Factories and warehouses move goods on standing racks, and people still push many of them. Our customers, who pick from our catalogue and integrate fleets themselves, need a driverless low-profile lifting vehicle. It drives under a rack, lifts it, carries it away and sets it down. It works indoors on concrete, at 5 to 40 °C, among people on foot. It must recharge without a person. If its batteries die under a rack, one technician must be able to lower the load and free the vehicle.

We expect to sell 300 a year. We cut, form, weld, machine, paint and assemble in house. Suppliers cover castings, forgings, extrusions, plastics, rubber, gears, springs and electronics.

| Need | Target or limit |
|---|---|
| Payload | 1,200 kg, centre up to 100 mm off the middle both ways and 1,000 mm above the floor |
| Rack interface | four sockets for 42 mm spigots on a 500 mm square, with pads for 90 mm collars; underside at 400 mm |
| Lift | rack at least 30 mm off the floor, full stroke within 12 s |
| Room under rack | 950 mm between legs, 1,050 mm long |
| Mass | at most 250 kg |
| Speed | 1.4 m/s empty, 0.9 m/s laden |
| Emergency stop, laden | within 0.6 m |
| Floor | short 4% ramps; drive wheels keep their grip over 10 mm dips |
| Ground clearance | at least 15 mm |
| On-board power | 24 V, 1,600 W rated |
| Running time | 4 h, half of it driving laden |
| Safety | ISO 3691-4 |
| Cost to build | at most €15,000 |

The designer's answer:

**What the load does to the wheels**

I take 200 kg for the vehicle, so 1,400 kg moves when laden. With the load 100 mm to one side and the tyres 656 mm apart, the light side carries 11.8 × (0.5 − 100/656) + 1.0 = 5.1 kN and the heavy side 8.7 kN. The worst lift column carries 11.8/4 × (1 + 0.4 + 0.4) = 5.3 kN at rest, and about 6.2 kN when a hard start tips the load back.

A drive wheel on each side at mid-length lets the vehicle turn on the spot. Four castors steady it. A 4 N m motor brake through a 20:1 gearbox on a 200 mm tyre gives 800 N. At a friction of 0.6 that tyre needs 1.33 kN on it, wherever the load's centre lies. This decides the suspension.

**Keeping the tyres loaded, and the rack level**

| Choice | Option | Result |
|---|---|---|
| Tyre load | Spring-loaded drive wheels | 2 × 1.33 = 2.7 kN of spring lifts the 2.0 kN empty vehicle off its castors |
| | One rocker a side, other castor fixed | light tyre gets 5.1 × 125/575 = 1.1 kN: skids |
| | **Two linked levers a side** | light tyre gets 5.1 × 125/350 = 1.8 kN at rest, 1.7 at the worst castor trail |
| Lift | Central scissor | takes the middle bay, which the batteries need |
| | Four screws, four motors | four motors and drives to buy and keep in step |
| | **Four screws, one chain, one motor** | rams stay level mechanically; serves the cost limit |

On each side the rear lever carries a castor and the drive wheel. The front lever carries the other castor and bears on the rear one above the wheel. The pivots lie 225 mm from the axle and 125 mm from the castors, so a tyre takes about 36% of its side's load, whichever end is heavy. The castors' 32 mm of trail moves that between 33 and 38%.

The levers swing 2.5° each way, which is 350 × 0.0436 = 15 mm between tyre and castors. A 4% ramp's foot takes 7 mm of that.

**Three layers under 400 mm**

The rack fixes the height. The welded frame lies lowest, on a base plate whose underside is 22 mm above the floor. Above the skirts, a gap from 138 to 185 mm lets two 275° scanners at opposite corners see all round. Most of the electrics and the hood lie over the gap. Lowered, the spigots top out at 373 mm.

The columns stand on the rack's 500 mm square. Wheels and castors lie outboard of the long ribs, and four battery modules share the bay between them with the drive motors' rear ends. The body is 850 mm wide.

**Lifting 1,200 kg with 250 W**

Each 70 mm ram runs in two composite bushes on a 25 × 5 ball screw. A centred load needs 2,943 × 0.005/(2π × 0.9) = 2.6 N m a screw. The chain pull is about 10.4/0.0229 = 450 N. A guide plate in a slot of the column stops each ram turning and meets the hard stops.

The gearbox bracket slides 12 mm to tighten the chain and 3 mm to slacken it. Plastic ducts and sheet guards enclose most of the run.

**What each axis needs and has**

| Item | Needs | Has |
|---|---|---|
| Wheel force, 4% ramp, 2% rolling drag | 8.7 × 0.06 = 0.52 kN on the heavy side | 360 N rated, 950 N peak |
| Hub gearbox | 95 N m peak; 8.7 × 0.38 = 3.3 kN at rest, about 3.6 kN braking, estimated | 120 N m; 5 kN |
| Lift motor | 10.4/(0.95 × 30 × 0.7) = 0.52 N m | 0.8 N m |
| Worm gearbox | 11 N m | 20 N m |
| Ball screw | 6.2 kN | 16.9 kN |
| Castor, braking, off-centre load | about 5.7 kN, estimated | 600 kg, 5.9 kN |
| Lever's cross tube, 40 × 6 | 5.7 × 125/225 × 145 = 460 N m | 48 MPa of torsional shear, against 355/√3 = 205 MPa at yield in S355; bending and weld fatigue to be worked out before release |

Ramps run the wheel motors above their rating, so they must be short.

**How the pieces are made at 300 a year**

| Family | Material | Process and what it asks |
|---|---|---|
| Base, ribs, lugs, decks | S355 | laser, tenons, weld; decks faced and pivot holes reamed afterwards |
| Levers | S355 | laser, sawn tube, turned bosses, weld, zinc |
| Slide blocks | phosphor bronze | milled |
| Column tubes | 6061-T6 | turned, slot and flat milled |
| Rams, bearing housings, pivot pins | C45 | turned; rams ground and chromed |
| Pin heads | stainless 303 | turned |
| Rims, tyres | 6061-T6, rubber | turned, rubber moulded on |
| Skirts, upper frame, brackets, guards | mild steel | laser and press brake |
| Hood | ABS, 6 mm sheet | vacuum formed, routed; drafted walls |
| X top | 5052 | laser and press brake |
| Bezels, antenna covers, button pocket, arches | ABS | small injection moulds |
| Chain ducts | PA6 | sawn |

Mass and cost both favour the formed hood. Steel of 2 mm weighs 16 kg/m² against about 4.5 for the formed ABS, and 300 hoods a year don't repay a large injection tool.

Motors, gearboxes, screws, bearings, chain, castors, batteries, scanners, drives and switches are bought.

**Power, and leads that move**

Four 25.6 V, 21 Ah modules hold 2,150 Wh. An inductive receiver in the floor charges them with no exposed contacts. It sits in an acetal carrier, 30 mm clear of the steel base plate.

The wheel motors' power leads have loops at the levers and pass the upper frame in sealing grommets. Bundles go round the battery wells. The hood's leads lie in loops, so the hood lifts before it is unplugged.

**Assembly and rescue**

1. Weld, machine and coat the frame; fit ducts and floor sensors.
2. Build each column on the bench and bolt it down from above.
3. Fit the lift drive, set all rams on their lower stops, then thread the chain.
4. Link each side's levers on the bench, lower them in, slide them under the decks and pin them. Motors and castors follow.
5. Fit batteries, skirts, upper frame and electrics, pin heads, and last the hood.

For service the hood lifts off over the pin heads, and the batteries come out by their handles. For a rescue, 24 V at a service socket releases the brakes while the start button is held. A ball-end driver through the scanning gap then winds the worm: 16 × 30 = 480 turns for the full stroke.

**Check against the brief**

| Target | Verdict |
|---|---|
| 1,200 kg, off-centre envelope | missed: drives and screws suffice, but the castor margin of 3%, to be tested, is lost when one hangs over a dip |
| Rack interface | met: 42 mm spigots and 90 mm collars on 500 mm; 373 mm lowered |
| Lift | met: collars reach 437 mm, so 37 mm off the floor; 80/8.3 = 9.6 s |
| Room under rack | met: 850 × 916 mm over the lamp bezels |
| Mass | 200 kg budgeted; to be weighed |
| Speed | met: 1.57 m/s empty, limited to 1 m/s laden, which must drop to 0.9 m/s for the emergency stop |
| Emergency stop | 1,400 × 1²/(2 × 1,600) = 0.44 m on the level, plus 0.03 m while the brakes fall; missed down a 4% ramp, at 1,400/(2 × (1,600 − 549)) + 0.03 = 0.70 m. The laden limit must drop to 0.9 m/s, which gives 0.57 m; to be tested |
| Ramp and dips | missed where a full dip lies at a ramp's foot: 15 mm of travel covers either, but not both (7 + 10 mm). The levers must swing 3°, or 350 × 0.0524 = 18 mm, with more room between the wheel motors and the lift chain, which they would touch, and arches, scanners and ground clearance worked out anew; grip to be tested |
| Ground clearance | met: 20.6 mm at the bolt tips, about 17 mm over a ramp's crest |
| Power | missed by 2 W when driving at full rating: 56 A × 25.6 V + 168 W = 1,602 W, with the converter's loss. The drives must be set to 55 A together, for 1,576 W; lifting is done standing |
| Running time | not shown: 0.8 × 2,150/(168 + 0.5 × (275 + 62)/0.7) = 4.2 h, with 168 W for logic and 275 W at the tyres when laden, 62 W empty; estimated, to be tested. Lifts and starts have to be added, and a shortfall needs larger batteries |
| Recharging without a person | provided for: 2,150/(28.4 × 30) = 2.5 h; to be tested |
| 5 to 40 °C | two fans cool the electrics; to be tested |
| Dead-battery rescue | provided for, with outside 24 V; one person must hold the start button and wind the worm about 1 m away, to be tested |
| ISO 3691-4 | to be tested |
| Cost | not costed; the single lift motor, laser-cut frame and formed hood serve it |

I accept these weak spots, save where a change is named:

- In a brake stop the light tyre keeps an estimated 1.4 kN against the 1.33 kN it needs. A dusty floor would lengthen the stop. Before release I set the scanners' fields by the longest stops measured on dust, laden and empty, since at 1.57 m/s the empty vehicle needs 1.57²/(2 × 0.36 × 0.6 × 9.81) = 0.58 m even on a clean floor. If laden stops pass 0.6 m even at 0.9 m/s, the least that the brief allows, the tyres need more grip.
- A start at peak torque can spin the light tyre in the worst corner of the load envelope, so the drives must limit a start to 1.4 × 0.6 = 0.84 kN a tyre.
- From rest the vehicle climbs only about a 2.5 mm step, by estimate. A 10 mm dip with steep edges would hold it, so the buyer must still say how the dips are shaped; steep ones need larger castors and stronger wheel drives, with more grip at the tyres to use them.
- Six wheels stand on five freedoms, so one castor can hang over a local dip. The tyres still share what their side carries. That side's other castor then takes up to 8.7 × 225/318 = 6.2 kN at rest, when it trails toward the axle, and more in braking. That is past its 5.9 kN, so castors of a higher rating are needed, which may cost height. Their load in braking has to be worked out first; if the castor that carries it stands higher than 120 mm or sweeps wider, pads, arms and scanners must be laid out anew.
- The screws have no brakes of their own. The lift relies on a chain working at a twentieth of its breaking load. If it parts, the load drops by up to 437 − 400 = 37 mm, onto the rack's own feet and any toes beneath them. Fork trucks hang their loads on chains at a fifth, so I add no brakes unless the risk assessment for ISO 3691-4, still to be done, asks for them. The manual has this chain inspected along its whole length every six months. It is renewed at once if a link is cracked, stiff or rusty, and otherwise when two links have come out and the 12 mm of slide are used up again, at (2 × 12 + 2 × 9.525)/2,324 = 1.9% of stretch.

The model that follows doesn't yet have the stronger castors, the wider lever swing, the lower laden speed or the drives' limits on current and starting force. The castors and these limits hold up its release, and so do the cross tubes' bending and weld fatigue, the risk assessment and the stops still to be measured for the scanners' fields. The swing must follow before it runs where a dip lies at a ramp's foot.

design.py (build123d, millimetres) builds the pieces and their assembly, and ends with product, the parts list, where each made piece names the folder of its shop programs. Its other words: bodies: what moves as one, the first standing still; joins: how the copies of a body hold; joints: a tree, each at 0 in the pose drawn; stops: copies that meet at the end of a range; loops: pins that close a linkage; couples: gears, screws, belts and cables; rolls: how it runs on the floor; cables: drawn only; order: each copy with the way it comes from, and how far; show: about six seconds of the product at work; along: threaded on before the wire is fixed; carries: the load of its use; yearly: how many are made in a year; spec: the ratings, loads, sizes and flows of such a product; drives: what moves each axis; tools: tool points with their payload. Part 1 of 4:

FILE: design.py
"""Low-profile lifting AGV for 1,200 kg: on each side a drive wheel between two castors, on two linked levers, and four ball-screw rams on one chain.
x runs across the vehicle, the control panel faces -y, the floor is z = 0."""

import functools
import itertools
import math

from build123d import *


def sin(a):
    return math.sin(math.radians(a))


def cos(a):
    return math.cos(math.radians(a))


def tan(a):
    return math.tan(math.radians(a))


# ---------------------------------------------------------------- sizes
# Outline, shared by skirts and hood
HALF_W, HALF_L, CORNER = 425, 448, 38
COLUMN = 250  # the four pins stand on a 500 square

# Fasteners: coarse pitch, clearance hole; head diameter, head height and key of ISO 4762 and ISO 7380
PITCH = {3: 0.5, 4: 0.7, 5: 0.8, 6: 1, 8: 1.25, 10: 1.5, 12: 1.75}
CLEAR = {3: 3.4, 4: 4.5, 5: 5.5, 6: 6.6, 8: 9, 10: 11, 12: 13.5}
CAP_HEAD = {3: (5.5, 3, 2.5), 4: (7, 4, 3), 5: (8.5, 5, 4), 6: (10, 6, 5), 8: (13, 8, 6), 10: (16, 10, 8), 12: (18, 12, 10)}
BUTTON_HEAD = {3: (5.7, 1.65, 2), 4: (7.6, 2.2, 2.5), 5: (9.5, 2.75, 3), 6: (10.5, 3.3, 4)}
PILOT = 2.3  # for 2.9 thread-forming screws in plastics
LEAD_IN = 0.5
DRAFT, MOULD_WALL, SCREW_BOSS = 1, 2.5, 6.5  # small mouldings

# Welded frame
BASE_Z, BASE_T, BASE_X, BASE_Y = 30, 8, 380, 428  # BASE_Z is the plate's top
CASTOR_NOTCH, WHEEL_NOTCH, SPROCKET_FLOOR, BATTERY_VENT = (241, 263), (279, 92), 82, (110, 40, 130)
RIB, RIB_T, RIB_TOP, RIB_TOWER, RIB_END, CROSSING_Z = 190, 6, 196, 135, 419, 85  # the towers stand clear of the cutter that faces the decks
RIB_FACE = RIB + RIB_T / 2
TENON_AT, TENON_L, TENON_H, TENON_PLAY = 100, 30, 6, 0.2
MOTOR_WINDOW, MOTOR_WINDOW_Z, CHAIN_GATE, AIR_WINDOW, AIR_WINDOW_AT = (96, 116), 104, (15.6, 26.5), (80, 56), (65, 85)
DECK_Z, DECK_T, DECK_BLANK, DECK_IN, DECK_OUT, DECK_R = 110, 12, 15, 181, 316, 76  # the four decks are faced and bored in one setting, after welding
DECK_TOP = DECK_Z + DECK_T
DECK_TENON = (280, 20, 8)  # place, length, height
END_RIB_TOP = 134
POSTS, POST_L = ((205, 306), (306, 205)), 80
LUG_T, LUG_END, LUG_TOP, RIB_STEP, ARM_WINDOW = 12, 256, 72, 319, (21, 42)  # from RIB_STEP outward the cross ribs are as low as the pivot lugs
DECK_LUG_X, PIVOT_LUG_X, SIDE_LUG_X = 283, 360, 372
DECK_LUG_HORN, SIDE_LUG = (20, 10), (112, 96)  # the horn's length and height; where the side lug begins, and its top

# Castors, with the usual 100 x 85 top plate
CASTOR, CASTOR_H, CASTOR_PLATE, CASTOR_PLATE_T, CASTOR_BOLTS = (330, 350), 120, (100, 85), 6, (80, 60)
CASTOR_D, CASTOR_W, CASTOR_WEB, CASTOR_TRAIL = 100, 28, 9, 32
PAD_T = 12

# Suspension. The frame stands on four pivots, one beside each column. On each side the rear lever, the rocker, carries a castor and the drive wheel,
# and the front lever a castor and a knuckle that bears on the rocker over the wheel: so each tyre takes 17.5% of the weight, whichever end of its side is laden.
# The load's centre may lie 100 off the middle both ways and 1,000 above the floor. In a brake stop either way a tyre then keeps 1.4 kN, where it needs 1.33 at
# a friction of 0.6, and the castors carry from 0.2 to 5.7 kN. It climbs 5%, whose foot and crest take 1.5 degrees of the swing, and a step of 2.5 from rest, 5 when rolling
PIVOT_Y, PIVOT_Z, SWING = 225, 54, 2.5  # so low that a boss goes in between its pivot lug and the deck
PIVOT_D, PIVOT_PLAY, PIVOT_HEAD, PIVOT_TAP = 20, 0.04, 6, (8, 16)  # the thread is for drawing the pin
KEEPER, KEEPER_T, KEEPER_SEAT, KEEPER_PLAY, KEEPER_SCREWS = (23, 34), 3, 6, 0.2, (21, 10)  # the seat and the screws are measured from the pin's axis
BOSS_D, BOSS_BORE, BOSS_END, WELD_PLAY = 34, 23, 2, 0.4  # at each end lie a bush's flange and 0.5 of float
CROSS_TUBE, CROSS_TUBE_X, CROSS_Y, CROSS_Z, EYE = (40, 6), (260, 344), 145, 100, 28  # EN 10297 tube; EYE is the plates' radius round tube and boss
ARM_T, ARM_TOP, ARM_OVER, ARM_JAW = 15, 146, 78, (290, 305, 340, 104)  # the jaws: throat, ends of the lower and the upper one, chin
PAD_TAIL = (278, 32, 72)  # where a castor's pad begins, how wide it is there and at the castor's plate
LEVER_X, LEVER_T, LEVER_HEAD = 267, 12, (-50, 36, 145, 188)  # the head passes over the motor: front, rear, underside, top
KNUCKLE_Z, KNUCKLE_PIN, KNUCKLE_EAR = 163, (14, 28), 17
KNUCKLE_OVER, KNUCKLE_SEAT = 0.01, KNUCKLE_PIN[0] - 0.03  # a DIN 6325 dowel, m6, pressed into a hole that is reamed P7
KNUCKLE_SLOT, KNUCKLE_R, BLOCK_L, BLOCK_FLANGE, BLOCK_PLAY = (50, 22), 4, 26, (32, 26, 2.5), 0.1  # the block slides 10 each way, in grease
BLOCK_FLOOR, BLOCK_END_PLAY, BLOCK_VENT = 2, 1.5, 8  # the pin lies between the floor of the block's bore and the gearbox's flange; the vent passes air and grease

# Drive wheels
AXLE_Z, TYRE_D, TYRE_W, TYRE_EDGE = 100, 200, 60, 5
RIM_D, RIM_BORE, RIM_WEB, RIM_BACK, RIM_PILOT, RIM_PCD = 170, 148, 8, 46, 76, 108
ROCKER_X, ROCKER_T, ROCKER_HIGH, ROCKER_FLAT, ROCKER_HORN = 283, 12, 66, 40, (-132, -158)
GEAR_PILOT, GEAR_FLANGE, GEAR_PCD, GEAR_NOSE, GEAR_HUB, GEAR_L, GEAR_RATIO = 100, 136, 122, 90, 124, 49, 20
GEAR_COUNTERBORE = (11, 6.5)
GEAR_X = ROCKER_X + ROCKER_T
RIM_X = GEAR_X + GEAR_L
ARM_X = CASTOR[0] - ARM_T / 2
BOSS_X = DECK_LUG_X + LUG_T + BOSS_END
BOSS_L, PIVOT_GRIP = PIVOT_LUG_X - BOSS_END - BOSS_X, PIVOT_LUG_X + LUG_T - DECK_LUG_X
BLOCK_TAIL = BLOCK_FLOOR + BLOCK_END_PLAY
BLOCK_T = BLOCK_TAIL + LEVER_T + 0.5

# Servo motors, IEC 60072 flanges: square, length, pilot, bolt circle, screw, shaft, shaft length, brake, brake length, encoder
DRIVE_MOTOR = (80, 115, 70, 90, 6, 19, 35, 76, 42, 50)
LIFT_MOTOR = (60, 85, 50, 70, 5, 14, 30, 56, 29, 40)
MOTOR_FLANGE, ENCODER_L = 10, 22
DRIVE_FACE = ROCKER_X - 0.5

# Lift columns
STROKE, OVERRUN, SCREW_D, SCREW_LEAD, SCREW_L, SCREW_COLLAR = 80, 2, 25, 5, 178, (29, 8)
SHOULDER_Z, JOURNAL_D, BEARING_D, BEARING_W, LOCKNUT = 102, 20, 47, 14, (32, 9)  # two 7204, back to back
CIRCLIP_GROOVE, CIRCLIP_T = (49.5, 1.85), 1.75  # DIN 472 47 x 1.75
HOUSING_D, HOUSING_Z, HOUSING_LIP, HOUSING_FLANGE, HOUSING_RING = 58, 70, 41, 8, 64
TUBE_D, TUBE_BORE, TUBE_LAND, TUBE_TOP, TUBE_NECK, TUBE_FLAT = 92, 76, 71, 332, (88, 310), (43, 36, 235)  # the flat: radius, width, top
FLANGE_D, FLANGE_T, TUBE_PCD = 124, 10, 107
TUBE_Z = DECK_TOP + HOUSING_FLANGE
WIPER_GROOVE, WIPER_LIP = (78, 4), (76, 2.5)  # for a snap-in wiper, form AS
WIPER_Z = TUBE_TOP - WIPER_LIP[1] - WIPER_GROOVE[1]
BUSH_D, BUSH_L, BUSH_PRESS = 75, 40, 0.08
BUSH_Z = WIPER_Z - 2 * BUSH_L
GUIDE_Z, GUIDE_T, GUIDE_D, GUIDE_BORE, SLOT_W, TONGUE_PLAY = 139, 6, 75, 30, 14, 0.4
UPPER_STOP = GUIDE_Z + GUIDE_T + STROKE + OVERRUN
NUT_D, NUT_L, NUT_FLANGE, NUT_FLANGE_T, NUT_FLATS, NUT_PCD = 40, 51, 62, 10, 48, 51  # DIN 69051 form B
NUT_ANGLES = (0, 45, 135, 180, 225, 315)
RAM_Z = GUIDE_Z + GUIDE_T + NUT_FLANGE_T
RAM_D, RAM_PLAY, RAM_HOLLOW, RAM_SPIGOT = 70, 0.1, 130, (40, 3.5)
RAM_BORE, RAM_SEAT = NUT_D - 2, NUT_L - 6
HEAD_TAP, NUT_TAP, HEAD_COUNTERBORE = (12, 25), (6, 17), (20, 13)
SWITCH_SCREWS, SWITCH_SIZE = 24, (34, 12, 8)
SWITCH_Z = (GUIDE_Z + GUIDE_T / 2, GUIDE_Z + GUIDE_T / 2 + STROKE)
# Pin heads
HEAD_Z, COLLAR_D, COLLAR_H, SPIGOT_D, SPIGOT_H = 335, 90, 22, 42, 16

# Lift chain, ISO 606 06B-1, and its drive
CHAIN_Z, CHAIN_PITCH, CHAIN_LINKS, ROLLER_D, CHAIN_INSIDE, CHAIN_W, CHAIN_H, CHAIN_PIN = 40, 9.525, 244, 6.35, 5.72, 10.7, 8.26, (3.28, 13.5)
TEETH, TOOTH_W, SPROCKET_D, SPROCKET_HUB, SPROCKET_L, SHAFT_D = 15, 5.3, 49.7, 34, 25, 15
KEY_W, KEY_L, KEY_DEPTH, KEY_TOP, SET_SCREW_Z = 5, 16, 3, 9.8, 12.5
PITCH_R = CHAIN_PITCH / 2 / sin(180 / TEETH)
HUB_TOP = CHAIN_Z - TOOTH_W / 2 + SPROCKET_L
LIFT_X, IDLER_Y, IDLER_L = -70, COLUMN + 2 * PITCH_R, 22
LIFT_Y = IDLER_Y + ((CHAIN_LINKS - 2 * TEETH) * CHAIN_PITCH - 8 * COLUMN + 4 * PITCH_R) / 2  # where the chain is taut
HAT_T, HAT_TOP, HAT_HALF, HAT_FOOT, HAT_Y, HAT_SCREWS, HAT_FLANGE = 5, 39, 70, 108, (-36, 46), (94, (16, 34)), 54
PULL_SCREWS, PULL_Z = 38, 47
SLACKEN, TIGHTEN, BRACKET_WASHER = 3, 12, (8.4, 16, 1.6)  # the gearbox's slide is worth three pitches: when it is used up, two links come out
WORM_BOX, WORM_OFFSET, WORM_FACE, WORM_PILOT, WORM_PCD, WORM_RATIO = (80, 97, 63), 30, 65, 55, 65, 30
WORM_STUB, WORM_KEY = 14, (6, 8)  # the worm's second end, with a hexagon socket: a ball-end driver reaches it through the gap on the left
WORM_Z = BASE_Z + HAT_TOP
DUCT, DUCT_WALL, DUCT_LENGTHS = (15, 25), 1.5, {"Long duct": 2 * RIB_FACE, "Rear duct": 184, "Side duct": 2 * RIB_FACE, "Short duct": 44}  # the connecting link passes
DUCT_NOTCH = (96, 8)  # length, depth
GUARD_T, GUARD_OUT, GUARD_CHAMFER, GUARD_TAB, GUARD_END = 2, COLUMN + 30.5, 18, 26, 244  # 3.5 off the chain, which needs 5.1 to jump a tooth
GUARD_Z, GUARD_H, GUARD_SCREWS = 66, 70, (297, 20)
COVER_HALF, COVER_Y, COVER_SIDES, COVER_DROP = 76, (-36, 24), -13, 17

# Skirts, side plates and lights
SKIRT_TOP, SKIRT_T, SKIRT_R, SKIRT_MOUTH, SKIRT_WAIST, SKIRT_TAB = 138, 3, 3, 321, (SIDE_LUG_X + LUG_T, 223), 197
SKIRT_SCREW = (153, 123)
SKIRT_STOP = (153, 50)
SKIRT_GAP = HALF_L - SKIRT_T - RIB_END - RIB_T
SIDE_T, SIDE_HALF, SIDE_SCREWS, SIDE_SCREW_Z = 3, 220, (125, 210), 81
LIGHT_Z, LIGHT_H, LIGHT_SLANT, LIGHT_MIDDLE, LIGHT_OUTER = 99, 20, 9, 56, (81, 366)
LENS_L, LENS_H, LENS_T, LENS_GROOVE, LENS_SCREWS, LENS_PILOT = 760, 30, 10, (12, 5), (68, 373), 8.8
LED_BOARD, LED_BOARD_AT, LED_PLUG, LED_BOARD_T = (376, 26), 190, 150, 1.6
LAMP_Z, BEZEL_TOP, BEZEL_FOOT, BEZEL_H, BEZEL_T, BEZEL_R = 61, 81, 60, 39, 10, 10
LAMP, LAMP_FLANGE, LAMP_LEDS, LAMP_SCREW = (96, 22), (102, 28, 2), 6, (61, 8)
LAMP_OUTLET, LAMP_GROMMET_X = (13, 5), -70

# Hood
HOOD_Z, HOOD_TOP, HOOD_EDGE, HOOD_VALLEY = 185, 322, 8, 10  # radii of the ridges and of the valleys
HOOD_SHEET, HOOD_WALL = 6, 4.35  # before and after forming
HOOD_DRAFT = 1
CREASE, CORNER_DROP = 472, 14  # the corners fall away from this far out along the diagonals
WAIST_X, WAIST_Y, WAIST_MOUTH = 379, 221, 314
BAND_X, BAND_Y, BAND_TILT, TIP_Y = 350, 251, 56, 326  # the sloping band above each waist, which runs out in two tips
FASCIA_Z, FASCIA_TILT, FASCIA_FOOT, FASCIA_HEAD = 204, 56, 305, 246  # at the rear too
HOOD_HOLE, HOOD_SCREW_Z, HOOD_SCREWS, HOOD_SCREW_FLANGE = 5, 192, (-200, -68, 68, 200), (9.4, 0.8)
COLUMN_HOLE, STUD_HOLE, STUDS = COLLAR_D + 3, 8, (255, 440)  # the hood lifts off over the pin heads
X_T, X_R, X_ARM, X_NOTCH, X_INSET, X_SHOULDER = 8, 14, 72, 163, 6, (312, 320)
X_CREASE = CREASE + 2
INLAY_ARM, INLAY_REACH, SEAM = 24, 215, 0.5
INFILL_T, INFILL_OUT = 1.5, 345
ANTENNA_Z, ANTENNA_COVER, ANTENNA_FRONT, ANTENNA_STEP, ANTENNA_SCREW = 246, (172, 20, 18), 140, 9, 58
ANTENNA, ANTENNA_HOLES = (100, 12, 4), ((CLEAR[3], -ANTENNA_SCREW), (8, 0), (CLEAR[3], ANTENNA_SCREW))

# Control panel; places are across and up the fascia, from the middle of its foot
PANEL_AT, PANEL_OUTLINE, PANEL_SEAM = (0, 63), (393, 108, 8), (1.5, 0.8)  # the seam round the panel: width, depth
SCREEN_AT, SCREEN, SCREEN_BEZEL = (-109, 62), (154, 86), (164, 100)
SCREEN_FRAME, SCREEN_FRAME_T, SCREEN_LUGS = 14, 10, (90, 32)
SELECTOR_AT, PORT_AT, PANEL_HOLE, STOP_HOLE = (15, 93), (15, 49), 22.3, 16.2  # IEC 60947-5-1 holes
POCKET_AT, POCKET, POCKET_RIM, POCKET_WALL, POCKET_APEX = (121, 65), (134, 88), 1.5, 2.5, (11, -36)
POCKET_WINDOW, SCREEN_WINDOW, WINDOW_R = (POCKET[0] + 6, POCKET[1] + 6), (SCREEN_BEZEL[0] + 1, SCREEN_BEZEL[1] + 1), 4
STOP_AT, BUTTONS, BUTTON_ROW = (-49, -16, -16), (3, 42), 33
STOP_TRAVEL, BUTTON_TRAVEL = 4, 1.5
PAPER, PAPER_AT, PAPER_GLASS, PAPER_GLASS_AT, PAPER_SCREWS = (90, 36, 3), (12, 23), (67, 29, 1), (-9, 0), ((39, -12), (39, 12))
REAR_STOP_AT, ISOLATOR_AT, INLET_AT = (0, 90), (-210, 70), (-140, 80)  # on the rear fascia, which a rack leaves free
ISOLATOR, ISOLATOR_FLANGE, ISOLATOR_SCREWS, ISOLATOR_POLES, ISOLATOR_HOLE = (52, 40), (68, 6), 54, 24, 53  # its barrel: diameter, depth
INLET, INLET_HOLE = (30, 36), 30.5
STOP_SEAT, PAPER_LEAD = (23, 25), 14  # the seat's well in front and behind

# Upper frame and scanners
TRAY_Z, TRAY_T, TRAY_CORNER, TRAY_OPENING = DECK_TOP + POST_L, 4, 479, 185
TRAY_TOP = TRAY_Z + TRAY_T
TRAY_FLANGES, TRAY_COLUMN_HOLE, WHEEL_HOLE_X, WHEEL_HOLE = (212, 232), TUBE_D + 6, 327.5, (65, 96)
ARCH_TOP, ARCH_R, ARCH_FLANGE, ARCH_SCREWS = 220, 110, (73, 126), 57  # inside, 10 clear of the tyre at full swing
SCANNER_AT, SCANNER_D = (365, -387), 100
SCANNER_Z, SCANNER_H = 142, 94  # it clears the castor's pad at full swing
SCANNER_SCREWS, BRACKET_W, BRACKET_FOOT, BRACKET_H, BRACKET_SCREWS = (44, 226), 76, 36, 32, (22, 56)
SOCKET_AT, SOCKET_H, SOCKET_SCREWS, SOCKET_OUTLET = (345, 381), 7, (10, 14), (24, 12, 22)  # the outlet: reach, height, its connector's length
GROMMET_HOLE, CORNER_GROMMET, MOTOR_GROMMET, MOTOR_LEAD = 30, (152, 215), (303, -150), 8
FANS, FAN_SIZE, FAN_SCREWS = ((-150, -320), (155, 330)), (60, 25), 50
GRILLE, GRILLE_SLOT, GRILLE_PITCH = (32, 48, 54, 48, 32), 6, 10
TENSION_HATCH = 14  # the gearbox's bolts are reached with the upper frame on
SPEAKER_AT, SPEAKER_SCREWS, SPEAKER_HOLE = (-58, -325), 53, 58

# Batteries and electrics
BATTERY, BATTERY_AT, BATTERY_FOOT, BATTERY_SCREWS, BATTERY_HANDLE = (172, 123, 150), (90, 109.5), (12, 4), 68, (110, 14, 36, 8)
BATTERY_PLUG, BATTERY_PLUG_Y, BATTERY_POLES, BATTERY_CAN = (38, 16, 14), -31, (-40, -20), 40
VOLTS = 24  # the regulated logic rail
PLATE, PLATE_T, PLATE_SLOT, PLATE_SLOT_R, PLATE_SCREWS = (404, 88), 5, (330, 28), 12, (194, 30)  # a bridge between the two battery wells
PLATE_TOP = TRAY_TOP + PLATE_T
BOARD, BOARD_T, BOARD_AT, BOARD_POST = (260, 90), 2.4, (0, -240), 8
BOARD_SCREWS = [(x, y) for x in (-125, 0, 125) for y in (-40, 40)]
BOARD_ROWS = {(-110, 35): ("supply", "computer", "safety", "radio", "drive 1", "drive 2", "drive 3"), (94, 35): ("stop", "data"),
              (-110, -35): ("front fan", "front lamp", "front lights 1", "front lights 2", "rear lights 1", "rear lights 2", "rear lamp"),
              (14, -35): ("rear fan", "upper switch 1", "upper switch 2", "upper switch 3", "upper switch 4", "paper")}
BOARD_PLUGS = {name: (x + 16 * k, y) for (x, y), row in BOARD_ROWS.items() for k, name in enumerate(row)}
PLUG, HEADER_H, FOOT_L, FOOT_T = (11, 11, 8), 6, 14, 3
CARRIER_T, WINDOW_CORNER = 8, 30
# Cased units: length, width, height, depth through the floor, screw, screws a foot, plugs on top
UNITS = {
    "Servo drive": (110, 76, 36, 0, 4, 2, [(x, y) for y in (-20, 20) for x in (-39, -13, 13, 39)]),
    "Computer": (170, 120, 46, 0, 4, 2, [(x, -42) for x in range(-75, 76, 15)]),
    "Safety controller": (170, 70, 50, 0, 4, 1, [(x, y) for y in (-20, 20) for x in range(-72, 73, 16)]),
    "Radio": (90, 64, 26, 0, 4, 1, [(-20, -16), (20, -16), (-20, 16), (20, 16)]),
    "Bus bar": (290, 24, 16, 0, 4, 1, [(x, 0) for x in range(-130, 131, 20)]),
    "Fuse box": (90, 40, 26, 0, 4, 1, [(x, 0) for x in range(-35, 36, 14)]),
    "Drive fuse box": (90, 40, 26, 0, 4, 1, [(x, 0) for x in range(-34, 35, 17)]),
    "Contactor": (64, 56, 46, 0, 4, 1, [(-20, -14), (20, -14), (0, 14), (-20, 14), (20, 14)]),
    "Precharge relay": (60, 30, 26, 0, 4, 1, [(x, 0) for x in (-18, 0, 18)]),
    "Brake chopper": (100, 64, 40, 0, 4, 2, [(x, 20) for x in (-20, 20)]),
    "Converter": (100, 40, 36, 0, 4, 1, [(x, 12) for x in (-36, -20, 20, 36)]),
    "Release relay": (64, 56, 30, 0, 4, 1, [(x, y) for y in (-18, 0, 18) for x in (-22, 0, 22)]),
    "Charging pad": (200, 76, 12, BASE_T + CARRIER_T, 5, 1, [(x, 0) for x in (-20, 0, 20)]),
    "Track sensor": (200, 26, 12, BASE_T + CARRIER_T, 5, 1, [(80, -6)]),
    "RFID reader": (60, 50, 14, BASE_T + CARRIER_T, 5, 1, [(20, 17)]),
}
FINS = {"Servo drive": (0, 3), "Computer": (14, 11), "Brake chopper": (-8, 6), "Converter": (-6, 3)}  # middle and number of the grooves
# Where they stand: x, y, turn
ON_BASE = {"Charging pad": [(0, 0, 0)], "Track sensor": [(0, -372, 0)], "RFID reader": [(112, 348, 0)]}
ON_TRAY = {"Servo drive": [(-245, -120, 90), (245, -120, 90), (245, 120, 90)], "Radio": [(-245, 120, 90)], "Brake chopper": [(-328, 129, 90)], "Computer": [(-70, 291, 90)],
           "Safety controller": [(75, 291, 90)], "Contactor": [(245, 0, 90)], "Fuse box": [(343, -125, 90)], "Drive fuse box": [(343, 125, 90)], "Precharge relay": [(303, 120, 90)],
           "Converter": [(-343, -129, 90)], "Release relay": [(-245, 0, 90)]}
ON_PLATE = {"Bus bar": [(0, 31, 0), (0, -31, 0)]}
# Each floor unit hangs in a plastic carrier, with no steel within 30 of its coil: the carrier's name, size and screws
CARRIERS = {"Charging pad": ("Pad carrier", (296, 94), (278, 74)), "Track sensor": ("Sensor carrier", (296, 86), (278, 66)), "RFID reader": ("Reader carrier", (134, 124), (116, 106))}
METAL_FREE = 30


# ---------------------------------------------------------------- common features
UP, DOWN = (Align.CENTER, Align.CENTER, Align.MIN), (Align.CENTER, Align.CENTER, Align.MAX)
QUARTERS = ((-1, -1), (1, -1), (1, 1), (-1, 1))


def quarters(x, y):
    return [(i * x, j * y) for i, j in QUARTERS]


def circle_of(d, count, start=0, centre=(0, 0)):
    return [(centre[0] + d / 2 * cos(start + 360 * k / count), centre[1] + d / 2 * sin(start + 360 * k / count)) for k in range(count)]


def facing(origin, way, x=None):
    """A place whose z axis points that way."""
    return Plane(origin, z_dir=way, x_dir=x).location


def holes(points, d):
    """Round holes in the sketch in hand."""
    with Locations(*points):
        Circle(d / 2, mode=Mode.SUBTRACT)


def bore(d, depth):
    """A hole down from each place in hand."""
    Cylinder(d / 2, depth, align=DOWN, mode=Mode.SUBTRACT)


def tapped(d, depth):
    """A blind thread, drilled three pitches deeper."""
    bore(d, depth)
    bore(d - PITCH[d], depth + 3 * PITCH[d])


def turned(points, chamfers=None):
    """Half a section in (diameter, z), for a revolve about z; chamfers: {corner's number: size}."""
    with BuildSketch(Plane.XZ) as half:
        Polygon(*[(d / 2, z) for d, z in points], align=None)
        for k, size in (chamfers or {}).items():
            chamfer(half.vertices().sort_by_distance((points[k][0] / 2, points[k][1], 0))[0], size)
    return half.sketch


def rounded(*corners):
    """A polygon; each corner is (x, y), or (x, y, radius) if it is round."""
    with BuildSketch() as shape:
        Polygon(*[corner[:2] for corner in corners], align=None)
        for x, y, r in [corner for corner in corners if len(corner) == 3]:
            fillet(shape.vertices().sort_by_distance((x, y, 0))[0], r)
    return shape.sketch


def folded(plane, points, t, r):
    """The section of a bent sheet whose metal lies to the left of the points; r is the inner radius."""
    line = [Vector(p) for p in points]
    runs = [(b - a).normalized() for a, b in zip(line, line[1:])]
    left = [Vector(-v.Y, v.X) for v in runs]
    back = [p + (a + b) * (t / (1 + a.dot(b))) for p, a, b in zip(line, left[:1] + left, left + left[-1:])]
    with BuildSketch(plane) as section:
        Polygon(*[(p.X, p.Y) for p in line + back[::-1]], align=None)
        for k, (a, b) in enumerate(zip(runs, runs[1:]), 1):
            inside, outside = (back[k], line[k]) if a.cross(b).Z > 0 else (line[k], back[k])
            fillet(section.vertices().sort_by_distance(inside)[0], r)
            fillet(section.vertices().sort_by_distance(outside)[0], r + t)
    return section.sketch


def unit_screws(kind):
    length, width, _, _, _, count, _ = UNITS[kind]
    return [(i * (length + FOOT_L) / 2, y) for i in (-1, 1) for y in ((0,) if count == 1 else (10 - width / 2, width / 2 - 10))]


def unit_holes(stands):
    """The screws of all the units on one plate."""
    return [(x + u * cos(a) - v * sin(a), y + u * sin(a) + v * cos(a)) for kind, spots in stands.items() for x, y, a in spots for u, v in unit_screws(kind)]


def around(centre, pitch):
    return [(centre[0] + x, centre[1] + y) for x, y in quarters(*(v / 2 for v in (pitch if isinstance(pitch, tuple) else (pitch, pitch))))]


def swung(point, pivot, angle):
    """Where a point lies once it has turned about the pivot."""
    x, y = point[0] - pivot[0], point[1] - pivot[1]
    return (pivot[0] + x * cos(angle) - y * sin(angle), pivot[1] + x * sin(angle) + y * cos(angle))


COLUMN_BOLTS = circle_of(TUBE_PCD, 4, 45, (COLUMN, COLUMN))
IDLERS = [(LIFT_X + 2 * PITCH_R, IDLER_Y), (LIFT_X - 2 * PITCH_R, IDLER_Y)]
HAT_HOLES = [(i * HAT_SCREWS[0], y) for i in (-1, 1) for y in HAT_SCREWS[1]]
BRACKET_BOLTS = [(LIFT_X + x, LIFT_Y + y) for x, y in HAT_HOLES]
PULL_HOLES = [(i * PULL_SCREWS - LIFT_X, PULL_Z) for i in (-1, 1)]
GUARD_HOLES = [(x, GUARD_Z + z) for x, z in quarters(*GUARD_SCREWS)]
KEEPER_HOLES = [(KEEPER_SCREWS[0], i * KEEPER_SCREWS[1]) for i in (-1, 1)]
RIB_GROMMETS = [(LAMP_GROMMET_X, LAMP_Z), *[(i * (LED_BOARD_AT - LED_PLUG), LIGHT_Z) for i in (-1, 1)]]
GROMMETS = quarters(*CORNER_GROMMET) + [(i * MOTOR_GROMMET[0], MOTOR_GROMMET[1]) for i in (-1, 1)]
ARCH_HOLES = [(0, -ARCH_SCREWS), (0, ARCH_SCREWS)]
END_RIB_TAPS = {d: [(-x, z), (x, z)] for d, (x, z) in ((5, SKIRT_SCREW), (6, SKIRT_STOP))}
BATTERY_HOLES = [p for i in (-1, 1) for p in quarters(BATTERY_AT[0] + i * BATTERY_SCREWS, BATTERY_AT[1] + (BATTERY[1] + BATTERY_FOOT[0]) / 2)]
CARRIER_HOLES = [p for kind, (_, _, pitch) in CARRIERS.items() for p in around(ON_BASE[kind][0], pitch)]
SOCKET_HOLES = [(i * SOCKET_SCREWS[0], SOCKET_SCREWS[1]) for i in (-1, 1)]
SCANNERS = [Rot(0, 0, a) * Location((*SCANNER_AT, 0), -45) for a in (0, 180)]  # each looks along its own x
BRACKET_HOLES = [(-SCANNER_D / 2 - BRACKET_SCREWS[0], i * BRACKET_SCREWS[1] / 2) for i in (-1, 1)]


# ---------------------------------------------------------------- frame
BASE_TAPS = {5: BATTERY_HOLES + CARRIER_HOLES, 8: BRACKET_BOLTS + IDLERS}
DECK_TAPS = [*POSTS, *COLUMN_BOLTS]
LUG_TAPS = [(PIVOT_Y + y, PIVOT_Z + z) for y, z in KEEPER_HOLES]


def make_base_plate():
    with BuildPart() as plate:
        with BuildSketch() as plan:
            Rectangle(2 * BASE_X, 2 * CASTOR_NOTCH[1])
            Rectangle(2 * CASTOR_NOTCH[0], 2 * BASE_Y)
            with Locations((-BASE_X, 0), (BASE_X, 0)):
                Rectangle(2 * (BASE_X - WHEEL_NOTCH[0]), 2 * WHEEL_NOTCH[1], mode=Mode.SUBTRACT)
            with Locations(*quarters(COLUMN, COLUMN)):
                Circle(SPROCKET_FLOOR / 2)
            fillet(plan.vertices(), 12)
            with Locations(*quarters(BATTERY_AT[0], BATTERY_VENT[2])):
                RectangleRounded(*BATTERY_VENT[:2], 12, mode=Mode.SUBTRACT)
            for kind, ((x, y, _),) in ON_BASE.items():
                with Locations((x, y)):
                    RectangleRounded(*[v + 2 * METAL_FREE for v in UNITS[kind][:2]], WINDOW_CORNER, mode=Mode.SUBTRACT)
            with Locations(*quarters(CASTOR[0], PIVOT_Y)):  # the arms' eyes dip in here
                RectangleRounded(*ARM_WINDOW, 4, mode=Mode.SUBTRACT)
            with Locations(*quarters(RIB, TENON_AT)):  # the tenons of long ribs and lugs
                Rectangle(RIB_T + TENON_PLAY, TENON_L + TENON_PLAY, mode=Mode.SUBTRACT)
            for x, y in ((DECK_LUG_X, PIVOT_Y), (PIVOT_LUG_X, PIVOT_Y), (SIDE_LUG_X, CROSS_Y)):
                with Locations(*quarters(x + LUG_T / 2, y)):
                    Rectangle(LUG_T + TENON_PLAY, TENON_L + TENON_PLAY, mode=Mode.SUBTRACT)
            for d, spots in BASE_TAPS.items():
                holes(spots, d)
        extrude(amount=BASE_T)
    return plate.part


def rib_outline(half):
    """Low under the decks, which its tenons locate, with a tower that walls in the batteries; y is the height above the floor."""
    at, length, high = DECK_TENON
    with BuildSketch() as outline:
        with Locations((0, BASE_Z)):
            Rectangle(2 * half, DECK_Z - BASE_Z, align=(Align.CENTER, Align.MIN))
            Rectangle(2 * RIB_TOWER, RIB_TOP - BASE_Z, align=(Align.CENTER, Align.MIN))
        fillet(outline.vertices().group_by(Axis.Y)[-1], 10)
        with Locations((-at, DECK_Z), (at, DECK_Z)):
            Rectangle(length, 2 * high)
        with Locations((-COLUMN - PITCH_R, BASE_Z), (COLUMN + PITCH_R, BASE_Z)):  # they locate the chain's ducts
            RectangleRounded(CHAIN_GATE[0], 2 * CHAIN_GATE[1], 2, mode=Mode.SUBTRACT)
    return outline.sketch


def make_long_rib():
    with BuildPart() as rib:
        with BuildSketch():
            add(rib_outline(RIB_END))
            with Locations((-TENON_AT, BASE_Z), (TENON_AT, BASE_Z)):
                Rectangle(TENON_L, 2 * TENON_H)
            with Locations((-RIB, DECK_Z), (RIB, DECK_Z)):  # notched for the cross ribs, and welded all round them
                Rectangle(RIB_T + TENON_PLAY, 2 * (DECK_Z - CROSSING_Z), mode=Mode.SUBTRACT)
            with Locations((0, MOTOR_WINDOW_Z)):  # the motor goes in this way
                RectangleRounded(*MOTOR_WINDOW, 12, mode=Mode.SUBTRACT)
            holes(GUARD_HOLES, 5)
        extrude(amount=RIB_T)
    return rib.part


def make_cross_rib():
    with BuildPart() as rib:
        with BuildSketch():
            add(rib_outline(BASE_X))
            with Locations((-RIB, BASE_Z), (RIB, BASE_Z)):
                Rectangle(RIB_T + TENON_PLAY, 2 * (CROSSING_Z - BASE_Z), mode=Mode.SUBTRACT)
            with Locations(*[(i * AIR_WINDOW_AT[0], AIR_WINDOW_AT[1]) for i in (-1, 1)]):  # air to the batteries
                RectangleRounded(*AIR_WINDOW, 12, mode=Mode.SUBTRACT)
            with Locations((-BASE_X, DECK_Z), (BASE_X, DECK_Z)):  # the castors' arms pass over
                RectangleRounded(2 * (BASE_X - RIB_STEP), 2 * (DECK_Z - LUG_TOP), 8, mode=Mode.SUBTRACT)
        extrude(amount=RIB_T)
    return rib.part


def make_end_rib():
    """Carries a skirt; the rear one also holds the chain's pull screws."""
    with BuildPart() as rib:
        with BuildSketch() as outline:
            with Locations((0, BASE_Z)):
                Rectangle(2 * RIB_FACE, END_RIB_TOP - BASE_Z, align=(Align.CENTER, Align.MIN))
            fillet(outline.vertices().group_by(Axis.Y)[-1], 10)
            holes(RIB_GROMMETS, GROMMET_HOLE)
            holes(PULL_HOLES, CLEAR[6])
            for d, spots in END_RIB_TAPS.items():
                holes(spots, d)
        extrude(amount=RIB_T)
    return rib.part


def lug(tenon, corners, bores):
    """Stands on the base, on a tenon, and against a cross rib; y is the height above the floor. bores: {diameter: places}."""
    with BuildPart() as plate:
        with BuildSketch():
            add(rounded(*corners))
            with Locations((tenon, BASE_Z)):
                Rectangle(TENON_L, 2 * TENON_H)
            for d, spots in bores.items():
                holes(spots, d)
        extrude(amount=LUG_T)
    return plate.part


def make_deck_lug():
    """Holds a pivot pin's inner end; its horn props the deck, clear of the column's bolt."""
    length, high = DECK_LUG_HORN
    return lug(PIVOT_Y, [(RIB_FACE, BASE_Z), (LUG_END, BASE_Z), (LUG_END, DECK_Z), (LUG_END - length, DECK_Z), (LUG_END - length - high, DECK_Z - high, 6), (RIB_FACE, DECK_Z - high)],
               {PIVOT_D: [(PIVOT_Y, PIVOT_Z)]})


def make_pivot_lug():
    """Holds the pin's outer end, and is reamed in line with its deck lug."""
    return lug(PIVOT_Y, [(RIB_FACE, BASE_Z), (LUG_END, BASE_Z), (LUG_END, LUG_TOP, 6), (RIB_FACE, LUG_TOP)], {PIVOT_D: [(PIVOT_Y, PIVOT_Z)], 5: LUG_TAPS})


def make_side_lug():
    """Takes a side plate's screw, and stiffens the cross rib's end."""
    (start, top), end = SIDE_LUG, RIB_FACE - RIB_T
    return lug(CROSS_Y, [(start, BASE_Z), (end, BASE_Z), (end, LUG_TOP), (2 * SIDE_SCREWS[0] - start, top, 12), (start, top, 12)], {6: [(SIDE_SCREWS[0], SIDE_SCREW_Z)]})


def make_deck_plate(t=DECK_T):
    """Carries one column, whose middle lies between the ends of its two welds. The origin is the vehicle's middle."""
    at, length, _ = DECK_TENON
    notch = (2 * (RIB_FACE - DECK_IN) + TENON_PLAY, length + TENON_PLAY)
    with BuildPart() as deck:
        with BuildSketch() as plan:
            with Locations((DECK_IN, DECK_IN)):
                Rectangle(DECK_OUT - DECK_IN, DECK_OUT - DECK_IN, align=Align.MIN)
            fillet(plan.vertices().sort_by_distance((DECK_OUT, DECK_OUT, 0))[0], DECK_R)
            fillet(plan.vertices().group_by(Axis.X)[0] + plan.vertices().group_by(Axis.Y)[0].sort_by(Axis.X)[-1:], 3)
            with Locations(Location((DECK_IN, at, 0)), Location((at, DECK_IN, 0), 90)):
                Rectangle(*notch, mode=Mode.SUBTRACT)
            holes([(COLUMN, COLUMN)], HOUSING_D)
            holes(DECK_TAPS, 8)
        extrude(amount=t)
    return deck.part


def make_castor_plate():
    """Its long side lies across the wheels."""
    with BuildPart() as plate:
        with BuildSketch():
            RectangleRounded(*CASTOR_PLATE[::-1], 10)
            holes(around((0, 0), CASTOR_BOLTS[::-1]), CLEAR[8])
        extrude(amount=-CASTOR_PLATE_T)
        Cylinder(42, 10, align=DOWN)  # upper race
        Cylinder(20, 15, align=DOWN)  # king pin
    return plate.part


def make_castor_fork():
    with BuildPart() as fork:
        with BuildSketch(Plane.XZ) as web:
            Polygon((-40, -16), (20, -16), (16 - CASTOR_TRAIL, CASTOR_D / 2 - CASTOR_H - 14), (-16 - CASTOR_TRAIL, CASTOR_D / 2 - CASTOR_H - 14), align=None)
            fillet(web.vertices().group_by(Axis.Y)[0], 12)
            holes([(-CASTOR_TRAIL, CASTOR_D / 2 - CASTOR_H)], 17.1)
        extrude(amount=CASTOR_WEB / 2, both=True)
        with Locations((0, 0, -10)):  # swivel race
            Cylinder(42, 8, align=DOWN)
            bore(40.1, 5.1)
    return fork.part


def make_castor_wheels():
    with BuildPart() as wheels:
        with Locations(*[(0, 0, i * (CASTOR_WEB + CASTOR_W + 1) / 2) for i in (-1, 1)]):
            Cylinder(CASTOR_D / 2, CASTOR_W)
        fillet(wheels.edges().filter_by(GeomType.CIRCLE), 3)
        with Locations(*[(0, 0, i * (CASTOR_WEB / 2 + CASTOR_W)) for i in (-1, 1)]):
            Cylinder(36, 6, mode=Mode.SUBTRACT)
        Cylinder(8.5, CASTOR_WEB + 2 * CASTOR_W)
    return wheels.part


# ---------------------------------------------------------------- levers and wheels; z points outward along the axle, x to the rear, y up
GEAR_SCREWS, RIM_SCREWS = circle_of(GEAR_PCD, 8, 22.5), circle_of(RIM_PCD, 8, 22.5)
REAR_PIVOT, FRONT_PIVOT, KNUCKLE = (PIVOT_Y, PIVOT_Z), (-PIVOT_Y, PIVOT_Z), (0, KNUCKLE_Z - AXLE_Z)
PAD_TAPS = {8: around((0, 0), CASTOR_BOLTS), 4: [(SOCKET_AT[0] - CASTOR[0] - x, SOCKET_AT[1] - CASTOR[1] - y) for x, y in SOCKET_HOLES]}


def follow(swing):
    """How far the front lever has turned, and the block has slid in it, when the rocker has swung so far; a positive swing lowers the wheel."""
    y, z = swung((0, KNUCKLE_Z), REAR_PIVOT, swing)
    reach, high = math.dist((y, z), FRONT_PIVOT), KNUCKLE_Z - PIVOT_Z
    return math.degrees(math.atan2(z - PIVOT_Z, y + PIVOT_Y) - math.asin(high / reach)), math.sqrt(reach ** 2 - high ** 2) - PIVOT_Y


def make_rocker_plate():
    """The right one. Its horn is the stop both ways: it lands flat on the base, or rises under the front lever's cross tube."""
    under_tube = swung((-CROSS_Y, CROSS_Z), FRONT_PIVOT, follow(-SWING)[0])[1] - CROSS_TUBE[0] / 2
    (heel, toe), (neck, nose) = [[tuple(Vector(swung((y, z), REAR_PIVOT, angle)) - Vector(0, AXLE_Z))[:2] for y in ROCKER_HORN] for z, angle in ((BASE_Z, -SWING), (under_tube, SWING))]
    ear, eye = KNUCKLE[1] + KNUCKLE_EAR, CROSS_Z - AXLE_Z
    with BuildPart() as plate:
        with BuildSketch():
            add(rounded((-ROCKER_FLAT, -ROCKER_HIGH, 10), (ROCKER_FLAT, -ROCKER_HIGH, 10), (CROSS_Y + EYE, eye - EYE - 8, EYE), (CROSS_Y + EYE, eye + EYE + 8, EYE), (ROCKER_FLAT, ROCKER_HIGH, 10),
                        (KNUCKLE_EAR, ear, 10), (-KNUCKLE_EAR, ear, 10), (-ROCKER_FLAT, ROCKER_HIGH, 10), (*neck, 6), (*nose, 3), (*toe, 3), heel, (-2 * ROCKER_FLAT, heel[1] + 6, 10)))
            holes([(0, 0)], GEAR_PILOT)
            holes([(CROSS_Y, eye)], CROSS_TUBE[0] + WELD_PLAY)
            holes([KNUCKLE], KNUCKLE_SEAT)
            holes(GEAR_SCREWS, CLEAR[6])
        extrude(amount=ROCKER_T)
        with Locations(*[facing((x, y, 0), (0, 0, -1)) for x, y in GEAR_SCREWS]):
            bore(*GEAR_COUNTERBORE)
    return plate.part


def make_left_rocker_plate():
    with BuildPart() as plate:
        mirror(make_rocker_plate(), about=Plane.XZ)
    return plate.part


def make_lever_plate(stock=0):
    """It reaches from the front lever's cross tube over the motor to the knuckle; y is the height above the floor. stock is left in the slot for the mill."""
    front, rear, under, top = LEVER_HEAD
    with BuildPart() as plate:
        with BuildSketch():
            add(rounded((-CROSS_Y - EYE, CROSS_Z - EYE, EYE), (-CROSS_Y + EYE - 10, CROSS_Z - EYE, EYE), (front, under, 12), (rear, under, 8), (rear, top, 12), (front, top, EYE),
                        (-CROSS_Y - EYE, CROSS_Z + EYE - 6, EYE)))
            holes([(-CROSS_Y, CROSS_Z)], CROSS_TUBE[0] + WELD_PLAY)
            with Locations((0, KNUCKLE_Z)):
                RectangleRounded(*[v - 2 * stock for v in KNUCKLE_SLOT], KNUCKLE_R, mode=Mode.SUBTRACT)
        extrude(amount=LEVER_T)
    return plate.part


def make_slide_block():
    """It turns on the rocker's pin and slides in the lever's slot; its flange lies between the two plates, and its floor keeps the pin in."""
    with BuildPart() as block:
        with BuildSketch():
            RectangleRounded(BLOCK_L, KNUCKLE_SLOT[1] - BLOCK_PLAY, KNUCKLE_R)
        extrude(amount=BLOCK_T)
        with BuildSketch(Plane.XY.offset(BLOCK_T)):
            RectangleRounded(*BLOCK_FLANGE[:2], KNUCKLE_R)
        extrude(amount=BLOCK_FLANGE[2])
        Hole(BLOCK_VENT / 2)
        with Locations((0, 0, BLOCK_T + BLOCK_FLANGE[2])):
            bore(KNUCKLE_PIN[0] + BLOCK_PLAY, BLOCK_T + BLOCK_FLANGE[2] - BLOCK_FLOOR)
        chamfer(block.faces().sort_by(Axis.Z)[-1].inner_wires()[0].edges(), LEAD_IN)
    return block.part


def make_knuckle_pin():
    d, length = KNUCKLE_PIN
    with BuildPart() as pin:
        Cylinder((d + KNUCKLE_OVER) / 2, length, align=UP)
        chamfer(pin.edges().filter_by(GeomType.CIRCLE), 1)
    return pin.part


def make_cross_tube():
    """Carries a lever's moment from its plate, inside the wheel, to its arm."""
    d, thickness = CROSS_TUBE
    with BuildPart() as tube:
        Cylinder(d / 2, CROSS_TUBE_X[1] - CROSS_TUBE_X[0], align=UP)
        Hole(d / 2 - thickness)
    return tube.part


def make_rocker_boss():
    with BuildPart() as boss:
        revolve(turned([(BOSS_BORE, 0), (BOSS_D, 0), (BOSS_D, BOSS_L), (BOSS_BORE, BOSS_L)], {0: 1, 1: 1, 2: 1, 3: 1}))
    return boss.part


def make_castor_arm():
    """It arches over the cross rib and the castor's sweep, and its jaws take the pad; y is the height above the floor."""
    throat, lower, upper, chin = ARM_JAW
    with BuildPart() as arm:
        with BuildSketch():
            add(rounded((CROSS_Y - EYE, CROSS_Z - EYE, EYE), (CROSS_Y + EYE - 8, CROSS_Z - EYE, 6), (CROSS_Y + EYE + 2, ARM_OVER, 6), (PIVOT_Y - EYE, ARM_OVER, 4),
                        (PIVOT_Y - EYE, PIVOT_Z - EYE, EYE - 1), (PIVOT_Y + EYE, PIVOT_Z - EYE, EYE - 1), (PIVOT_Y + EYE, ARM_OVER - 6, 20), (throat, chin, 6), (lower, chin),
                        (lower, CASTOR_H + PAD_T), (upper, CASTOR_H + PAD_T), (upper, ARM_TOP - 8), (lower, ARM_TOP), (RIB, ARM_TOP, EYE), (CROSS_Y - EYE, CROSS_Z + EYE - 4, EYE)))
            with Locations((throat, CASTOR_H - TENON_PLAY)):
                Rectangle(upper - throat, PAD_T + TENON_PLAY, align=Align.MIN, mode=Mode.SUBTRACT)
            holes([REAR_PIVOT], BOSS_D + WELD_PLAY)
            holes([(CROSS_Y, CROSS_Z)], CROSS_TUBE[0] + WELD_PLAY)
        extrude(amount=ARM_T)
    return arm.part


def make_castor_pad():
    """Halved into the arm; y points away from the pivot. The front left one carries the service socket."""
    start, narrow, wide = PAD_TAIL
    half = [(narrow / 2, start - CASTOR[1]), (wide / 2, -CASTOR_PLATE[1] / 2)]
    with BuildPart() as pad:
        with BuildSketch():
            RectangleRounded(*CASTOR_PLATE, 10)
            Polygon(*half, *[(-x, y) for x, y in half[::-1]], align=None)
            with Locations((0, ARM_JAW[0] - CASTOR[1])):
                Rectangle(ARM_T + TENON_PLAY, CASTOR[1], align=(Align.CENTER, Align.MAX), mode=Mode.SUBTRACT)
            for d, spots in PAD_TAPS.items():
                holes(spots, d)
        extrude(amount=PAD_T)
    return pad.part


def make_pivot_bush():
    with BuildPart() as bush:
        revolve(turned([(PIVOT_D, 1.5), (PIVOT_D, -20), (BOSS_BORE + BUSH_PRESS, -20), (BOSS_BORE + BUSH_PRESS, 0), (30, 0), (30, 1.5)], {2: 0.4}))
    return bush.part


def make_pivot_pin():
    """Its keeper lies in the slot, and holds it in and against turning."""
    d, length = PIVOT_D - PIVOT_PLAY, PIVOT_GRIP + PIVOT_HEAD
    with BuildPart() as pin:
        revolve(turned([(0, 0), (d, 0), (d, length), (0, length)], {1: 1, 2: LEAD_IN}))
        with Locations((0, 0, length)):
            tapped(*PIVOT_TAP)
        with Locations((KEEPER_SEAT, 0, PIVOT_GRIP + KEEPER_T / 2)):
            Box(PIVOT_D, PIVOT_D, KEEPER_T + KEEPER_PLAY, align=(Align.MIN, Align.CENTER, Align.CENTER), mode=Mode.SUBTRACT)
    return pin.part


def make_pin_keeper():
    """The origin is the pin's axis."""
    with BuildPart() as keeper:
        with BuildSketch():
            with Locations((KEEPER_SEAT, 0)):
                RectangleRounded(*KEEPER, 3, align=(Align.MIN, Align.CENTER))
            holes(KEEPER_HOLES, CLEAR[5])
        extrude(amount=KEEPER_T)
    return keeper.part

def make_hub_gear_case():
    _, _, pilot, pcd, screw, *_ = DRIVE_MOTOR
    back = DRIVE_FACE - GEAR_X
    with BuildPart() as case:
        revolve(turned([(34, back + 3.5), (pilot, back + 3.5), (pilot, back), (GEAR_PILOT - 0.04, back), (GEAR_PILOT - 0.04, 0), (GEAR_FLANGE, 0), (GEAR_FLANGE, 12),
                        (GEAR_NOSE, 12), (GEAR_NOSE, GEAR_L - 10), (34, GEAR_L - 10)], {2: LEAD_IN, 3: 1, 6: 1}))
        with Locations(*[(x, y, 12) for x, y in GEAR_SCREWS]):
            bore(6, 12)
        with Locations(*[facing((x, y, back), (0, 0, -1)) for x, y in circle_of(pcd, 4, 45)]):
            bore(screw, 14)
    return case.part


def make_hub_gear_output():
    with BuildPart() as hub:
        revolve(turned([(0, GEAR_L - 9.9), (GEAR_NOSE + 0.1, GEAR_L - 9.9), (GEAR_NOSE + 0.1, 12.5), (GEAR_HUB, 12.5), (GEAR_HUB, GEAR_L), (RIM_PILOT - 0.04, GEAR_L),
                        (RIM_PILOT - 0.04, GEAR_L + 11), (0, GEAR_L + 11)], {4: 1, 6: 2}))
        with Locations(*[(x, y, GEAR_L) for x, y in RIM_SCREWS]):
            bore(6, 16)
    return hub.part


def keyed_bore(shaft, depth):
    """A motor shaft's bore with its keyway, up from the place in hand."""
    Cylinder(shaft / 2, depth, align=UP, mode=Mode.SUBTRACT)
    Box(shaft / 2 + 2.3, 5, depth, align=(Align.MIN, Align.CENTER, Align.MIN), mode=Mode.SUBTRACT)


def make_hub_gear_sun():
    start = DRIVE_FACE - GEAR_X + 4
    with BuildPart() as sun:
        with Locations((0, 0, start)):
            Cylinder(33.9 / 2, GEAR_L - 10 - start, align=UP)
            keyed_bore(DRIVE_MOTOR[5], DRIVE_MOTOR[6] - 4)
    return sun.part


def make_rim():
    front = TYRE_W - RIM_BACK
    with BuildPart() as rim:
        revolve(turned([(RIM_PILOT, 0), (RIM_BORE, 0), (RIM_BORE, -RIM_BACK), (RIM_D, -RIM_BACK), (RIM_D, front), (RIM_BORE + 2 * (front - RIM_WEB), front),
                        (RIM_BORE, RIM_WEB), (RIM_PILOT, RIM_WEB)], {0: 1, 2: 1}))
        with Locations(*[(x, y, RIM_WEB) for x, y in RIM_SCREWS]):
            bore(CLEAR[6], RIM_WEB)
    return rim.part


def make_tyre():
    with BuildPart() as tyre:
        Cylinder(TYRE_D / 2, TYRE_W)
        fillet(tyre.edges().filter_by(GeomType.CIRCLE), TYRE_EDGE)
        Hole(RIM_D / 2)
    return tyre.part


def make_motor_stator(size):
    """The flange's face is z = 0, the plug stands on the +x side."""
    square, length, pilot, pcd, screw, shaft, *_ = size
    with BuildPart() as stator:
        with BuildSketch() as flange:
            Rectangle(square, square)
            chamfer(flange.vertices(), 3)
            holes(circle_of(pcd, 4, 45), CLEAR[screw])
        extrude(amount=-MOTOR_FLANGE)
        with BuildSketch():
            Rectangle(square, square)
            Rectangle(pcd - 2 * screw - 1, pcd - 2 * screw - 1, rotation=45, mode=Mode.INTERSECT)
        extrude(amount=-length)
        Cylinder(pilot / 2 - 0.02, 3, align=UP)
        with Locations((square / 2, 0, -50)):
            Box(32, 28, 30)
        with Locations((0, 0, -length / 2)):
            Cylinder(square / 4 + 0.5, length - 38, mode=Mode.SUBTRACT)
            Hole(shaft / 2 + 0.03)
    return stator.part


def make_motor_rotor(size):
    square, length, _, _, _, shaft, shaft_l, brake, brake_l, _ = size
    with BuildPart() as rotor:
        Cylinder(shaft / 2, shaft_l, align=UP)
        chamfer(rotor.edges().group_by(Axis.Z)[-1], LEAD_IN)
        Cylinder(shaft / 2, length + 1, align=DOWN)
        Cylinder(5, length + brake_l + ENCODER_L - 6, align=DOWN)
        with Locations((0, 0, -length / 2)):
            Cylinder(square / 4, length - 38.2)  # magnets
        with Locations((0, 0, -length - 0.1)):
            Cylinder(brake / 2 - 10, 5.4, align=DOWN)  # brake disc
        with Locations((0, 0, 8)):
            Box(shaft / 2 + 2, 5, shaft_l - 11, align=(Align.MIN, Align.CENTER, Align.MIN))  # key
    return rotor.part


def make_motor_brake(size):
    _, length, *_, brake, brake_l, _ = size
    with BuildPart() as coil:
        with Locations((0, 0, -length - 5.6)):
            Cylinder(brake / 2, brake_l - 5.6, align=DOWN)
        with Locations(*[(x, y, -length) for x, y in circle_of(brake - 10, 3)]):
            Cylinder(3.5, 6, align=DOWN)
        with Locations((brake / 2, 0, -length - 18)):
            Box(10, 9, 9)
        Hole(9.5)
    return coil.part


def make_motor_encoder(size):
    _, length, *_, brake_l, d = size
    with BuildPart() as encoder:
        with Locations((0, 0, -length - brake_l)):
            Cylinder(d / 2, ENCODER_L, align=DOWN)
            chamfer(encoder.edges().group_by(Axis.Z)[0], 2)
            bore(10.06, ENCODER_L - 5)
        with Locations((d / 2, 0, -length - brake_l - ENCODER_L / 2)):
            Box(14, 11, 11)
    return encoder.part


# ---------------------------------------------------------------- lift columns; the guide slot faces +x
NUT_SCREWS = [(NUT_PCD / 2 * cos(a), NUT_PCD / 2 * sin(a)) for a in NUT_ANGLES]
TUBE_BOLTS, TUBE_SCREWS = circle_of(TUBE_PCD, 4, 45), circle_of(TUBE_PCD, 2, 90)  # the screws clock the tube and make the column one unit
SEAT_Z = SHOULDER_Z - 2 * BEARING_W
KEY_Z = CHAIN_Z + 10


def make_bearing_housing():
    """z = 0 lies on the deck."""
    low, seat, clip, ring = (z - DECK_TOP for z in (HOUSING_Z, SEAT_Z, SHOULDER_Z, GUIDE_Z - OVERRUN))
    boss, spigot, (groove, wide) = HOUSING_D - 0.04, TUBE_BORE - 0.04, CIRCLIP_GROOVE
    with BuildPart() as housing:
        revolve(turned([(HOUSING_LIP, low), (boss, low), (boss, 0), (FLANGE_D, 0), (FLANGE_D, HOUSING_FLANGE), (spigot, HOUSING_FLANGE), (spigot, ring), (HOUSING_RING, ring),
                        (HOUSING_RING, HOUSING_FLANGE), (BEARING_D, HOUSING_FLANGE), (BEARING_D, clip + wide), (groove, clip + wide), (groove, clip), (BEARING_D, clip),
                        (BEARING_D, seat), (HOUSING_LIP, seat)], {1: 1, 3: LEAD_IN, 6: LEAD_IN, 9: 1}))
        with Locations(*[(x, y, HOUSING_FLANGE) for x, y in TUBE_BOLTS]):
            bore(CLEAR[8], HOUSING_FLANGE)
        with Locations(*[(x, y, HOUSING_FLANGE) for x, y in TUBE_SCREWS]):
            bore(5, HOUSING_FLANGE)
    return housing.part


def make_bearing_outer():
    with BuildPart() as ring:
        revolve(turned([(29.7, 0.5), (38, 0.5), (38, 0), (BEARING_D, 0), (BEARING_D, BEARING_W), (38, BEARING_W), (38, BEARING_W - 0.5), (29.7, BEARING_W - 0.5)], {3: LEAD_IN, 4: LEAD_IN}))
    return ring.part


def make_bearing_inner():
    with BuildPart() as ring:
        Cylinder(29.6 / 2, BEARING_W, align=UP)
        Hole(JOURNAL_D / 2)
    return ring.part


def make_circlip():
    with BuildPart() as clip:
        with BuildSketch():
            Circle(CIRCLIP_GROOVE[0] / 2)
            holes([(0.8, 0)], 41.5)
            Rectangle(BEARING_D, 8, align=(Align.MIN, Align.CENTER), mode=Mode.SUBTRACT)
            with Locations((20.8, -6.8), (20.8, 6.8)):
                Circle(2.7)
                Circle(1.25, mode=Mode.SUBTRACT)
        extrude(amount=CIRCLIP_T)
    return clip.part


def keyway(z):
    """DIN 6885 A, in a sprocket's shaft."""
    with BuildPart() as way:
        with BuildSketch(Plane.YZ.offset(SHAFT_D / 2 - KEY_DEPTH)):
            with Locations((0, z)):
                SlotOverall(KEY_L, KEY_W, rotation=90)
        extrude(amount=KEY_W)
    return way.part


def make_key():
    return keyway(0)


def make_ball_screw():
    """Rolled stock with machined ends and a shrunk-on collar, whose ground face, z = 0, is the bearings' shoulder."""
    end, step, (collar, high) = CHAIN_Z - 3 - SHOULDER_Z, HUB_TOP - SHOULDER_Z, SCREW_COLLAR
    with BuildPart() as screw:
        revolve(turned([(0, end), (SHAFT_D, end), (SHAFT_D, step), (JOURNAL_D, step), (JOURNAL_D, 0), (collar, 0), (collar, high), (SCREW_D, high), (SCREW_D, SCREW_L), (0, SCREW_L)],
                       {1: LEAD_IN, 3: LEAD_IN, 6: LEAD_IN, 8: 1.2}))
        add(keyway(KEY_Z - SHOULDER_Z), mode=Mode.SUBTRACT)
    return screw.part


def make_ball_nut():
    """The flange's seat is z = 0."""
    with BuildPart() as nut:
        with BuildSketch():
            Circle(NUT_FLANGE / 2)
            Rectangle(NUT_FLANGE, NUT_FLATS, mode=Mode.INTERSECT)
            holes(NUT_SCREWS, CLEAR[6])
        extrude(amount=-NUT_FLANGE_T)
        Cylinder(NUT_D / 2 - 0.02, NUT_L - NUT_FLANGE_T, align=UP)
        chamfer(nut.edges().group_by(Axis.Z)[-1], 0.8)
        Hole(SCREW_D / 2)
    return nut.part


def make_ring_nut(d, outside, high):
    """A slotted round nut, standing on z = 0."""
    with BuildPart() as nut:
        with BuildSketch():
            Circle(outside / 2)
            Circle(d / 2, mode=Mode.SUBTRACT)
            with PolarLocations(outside / 2, 4):
                Rectangle((outside - d) / 3, 3, mode=Mode.SUBTRACT)
        extrude(amount=high)
    return nut.part


def make_guide_plate():
    """Its tongue keeps the ram from turning and trips the switches; its rim is the hard stop at both ends."""
    with BuildPart() as guide:
        with BuildSketch() as plan:
            Circle(GUIDE_D / 2)
            Rectangle(TUBE_FLAT[0] - 1, SLOT_W - TONGUE_PLAY, align=(Align.MIN, Align.CENTER))
            fillet(plan.vertices().group_by(Axis.X)[-1], 1)
            holes([(0, 0)], GUIDE_BORE)
            holes(NUT_SCREWS, CLEAR[6])
        extrude(amount=GUIDE_T)
    return guide.part
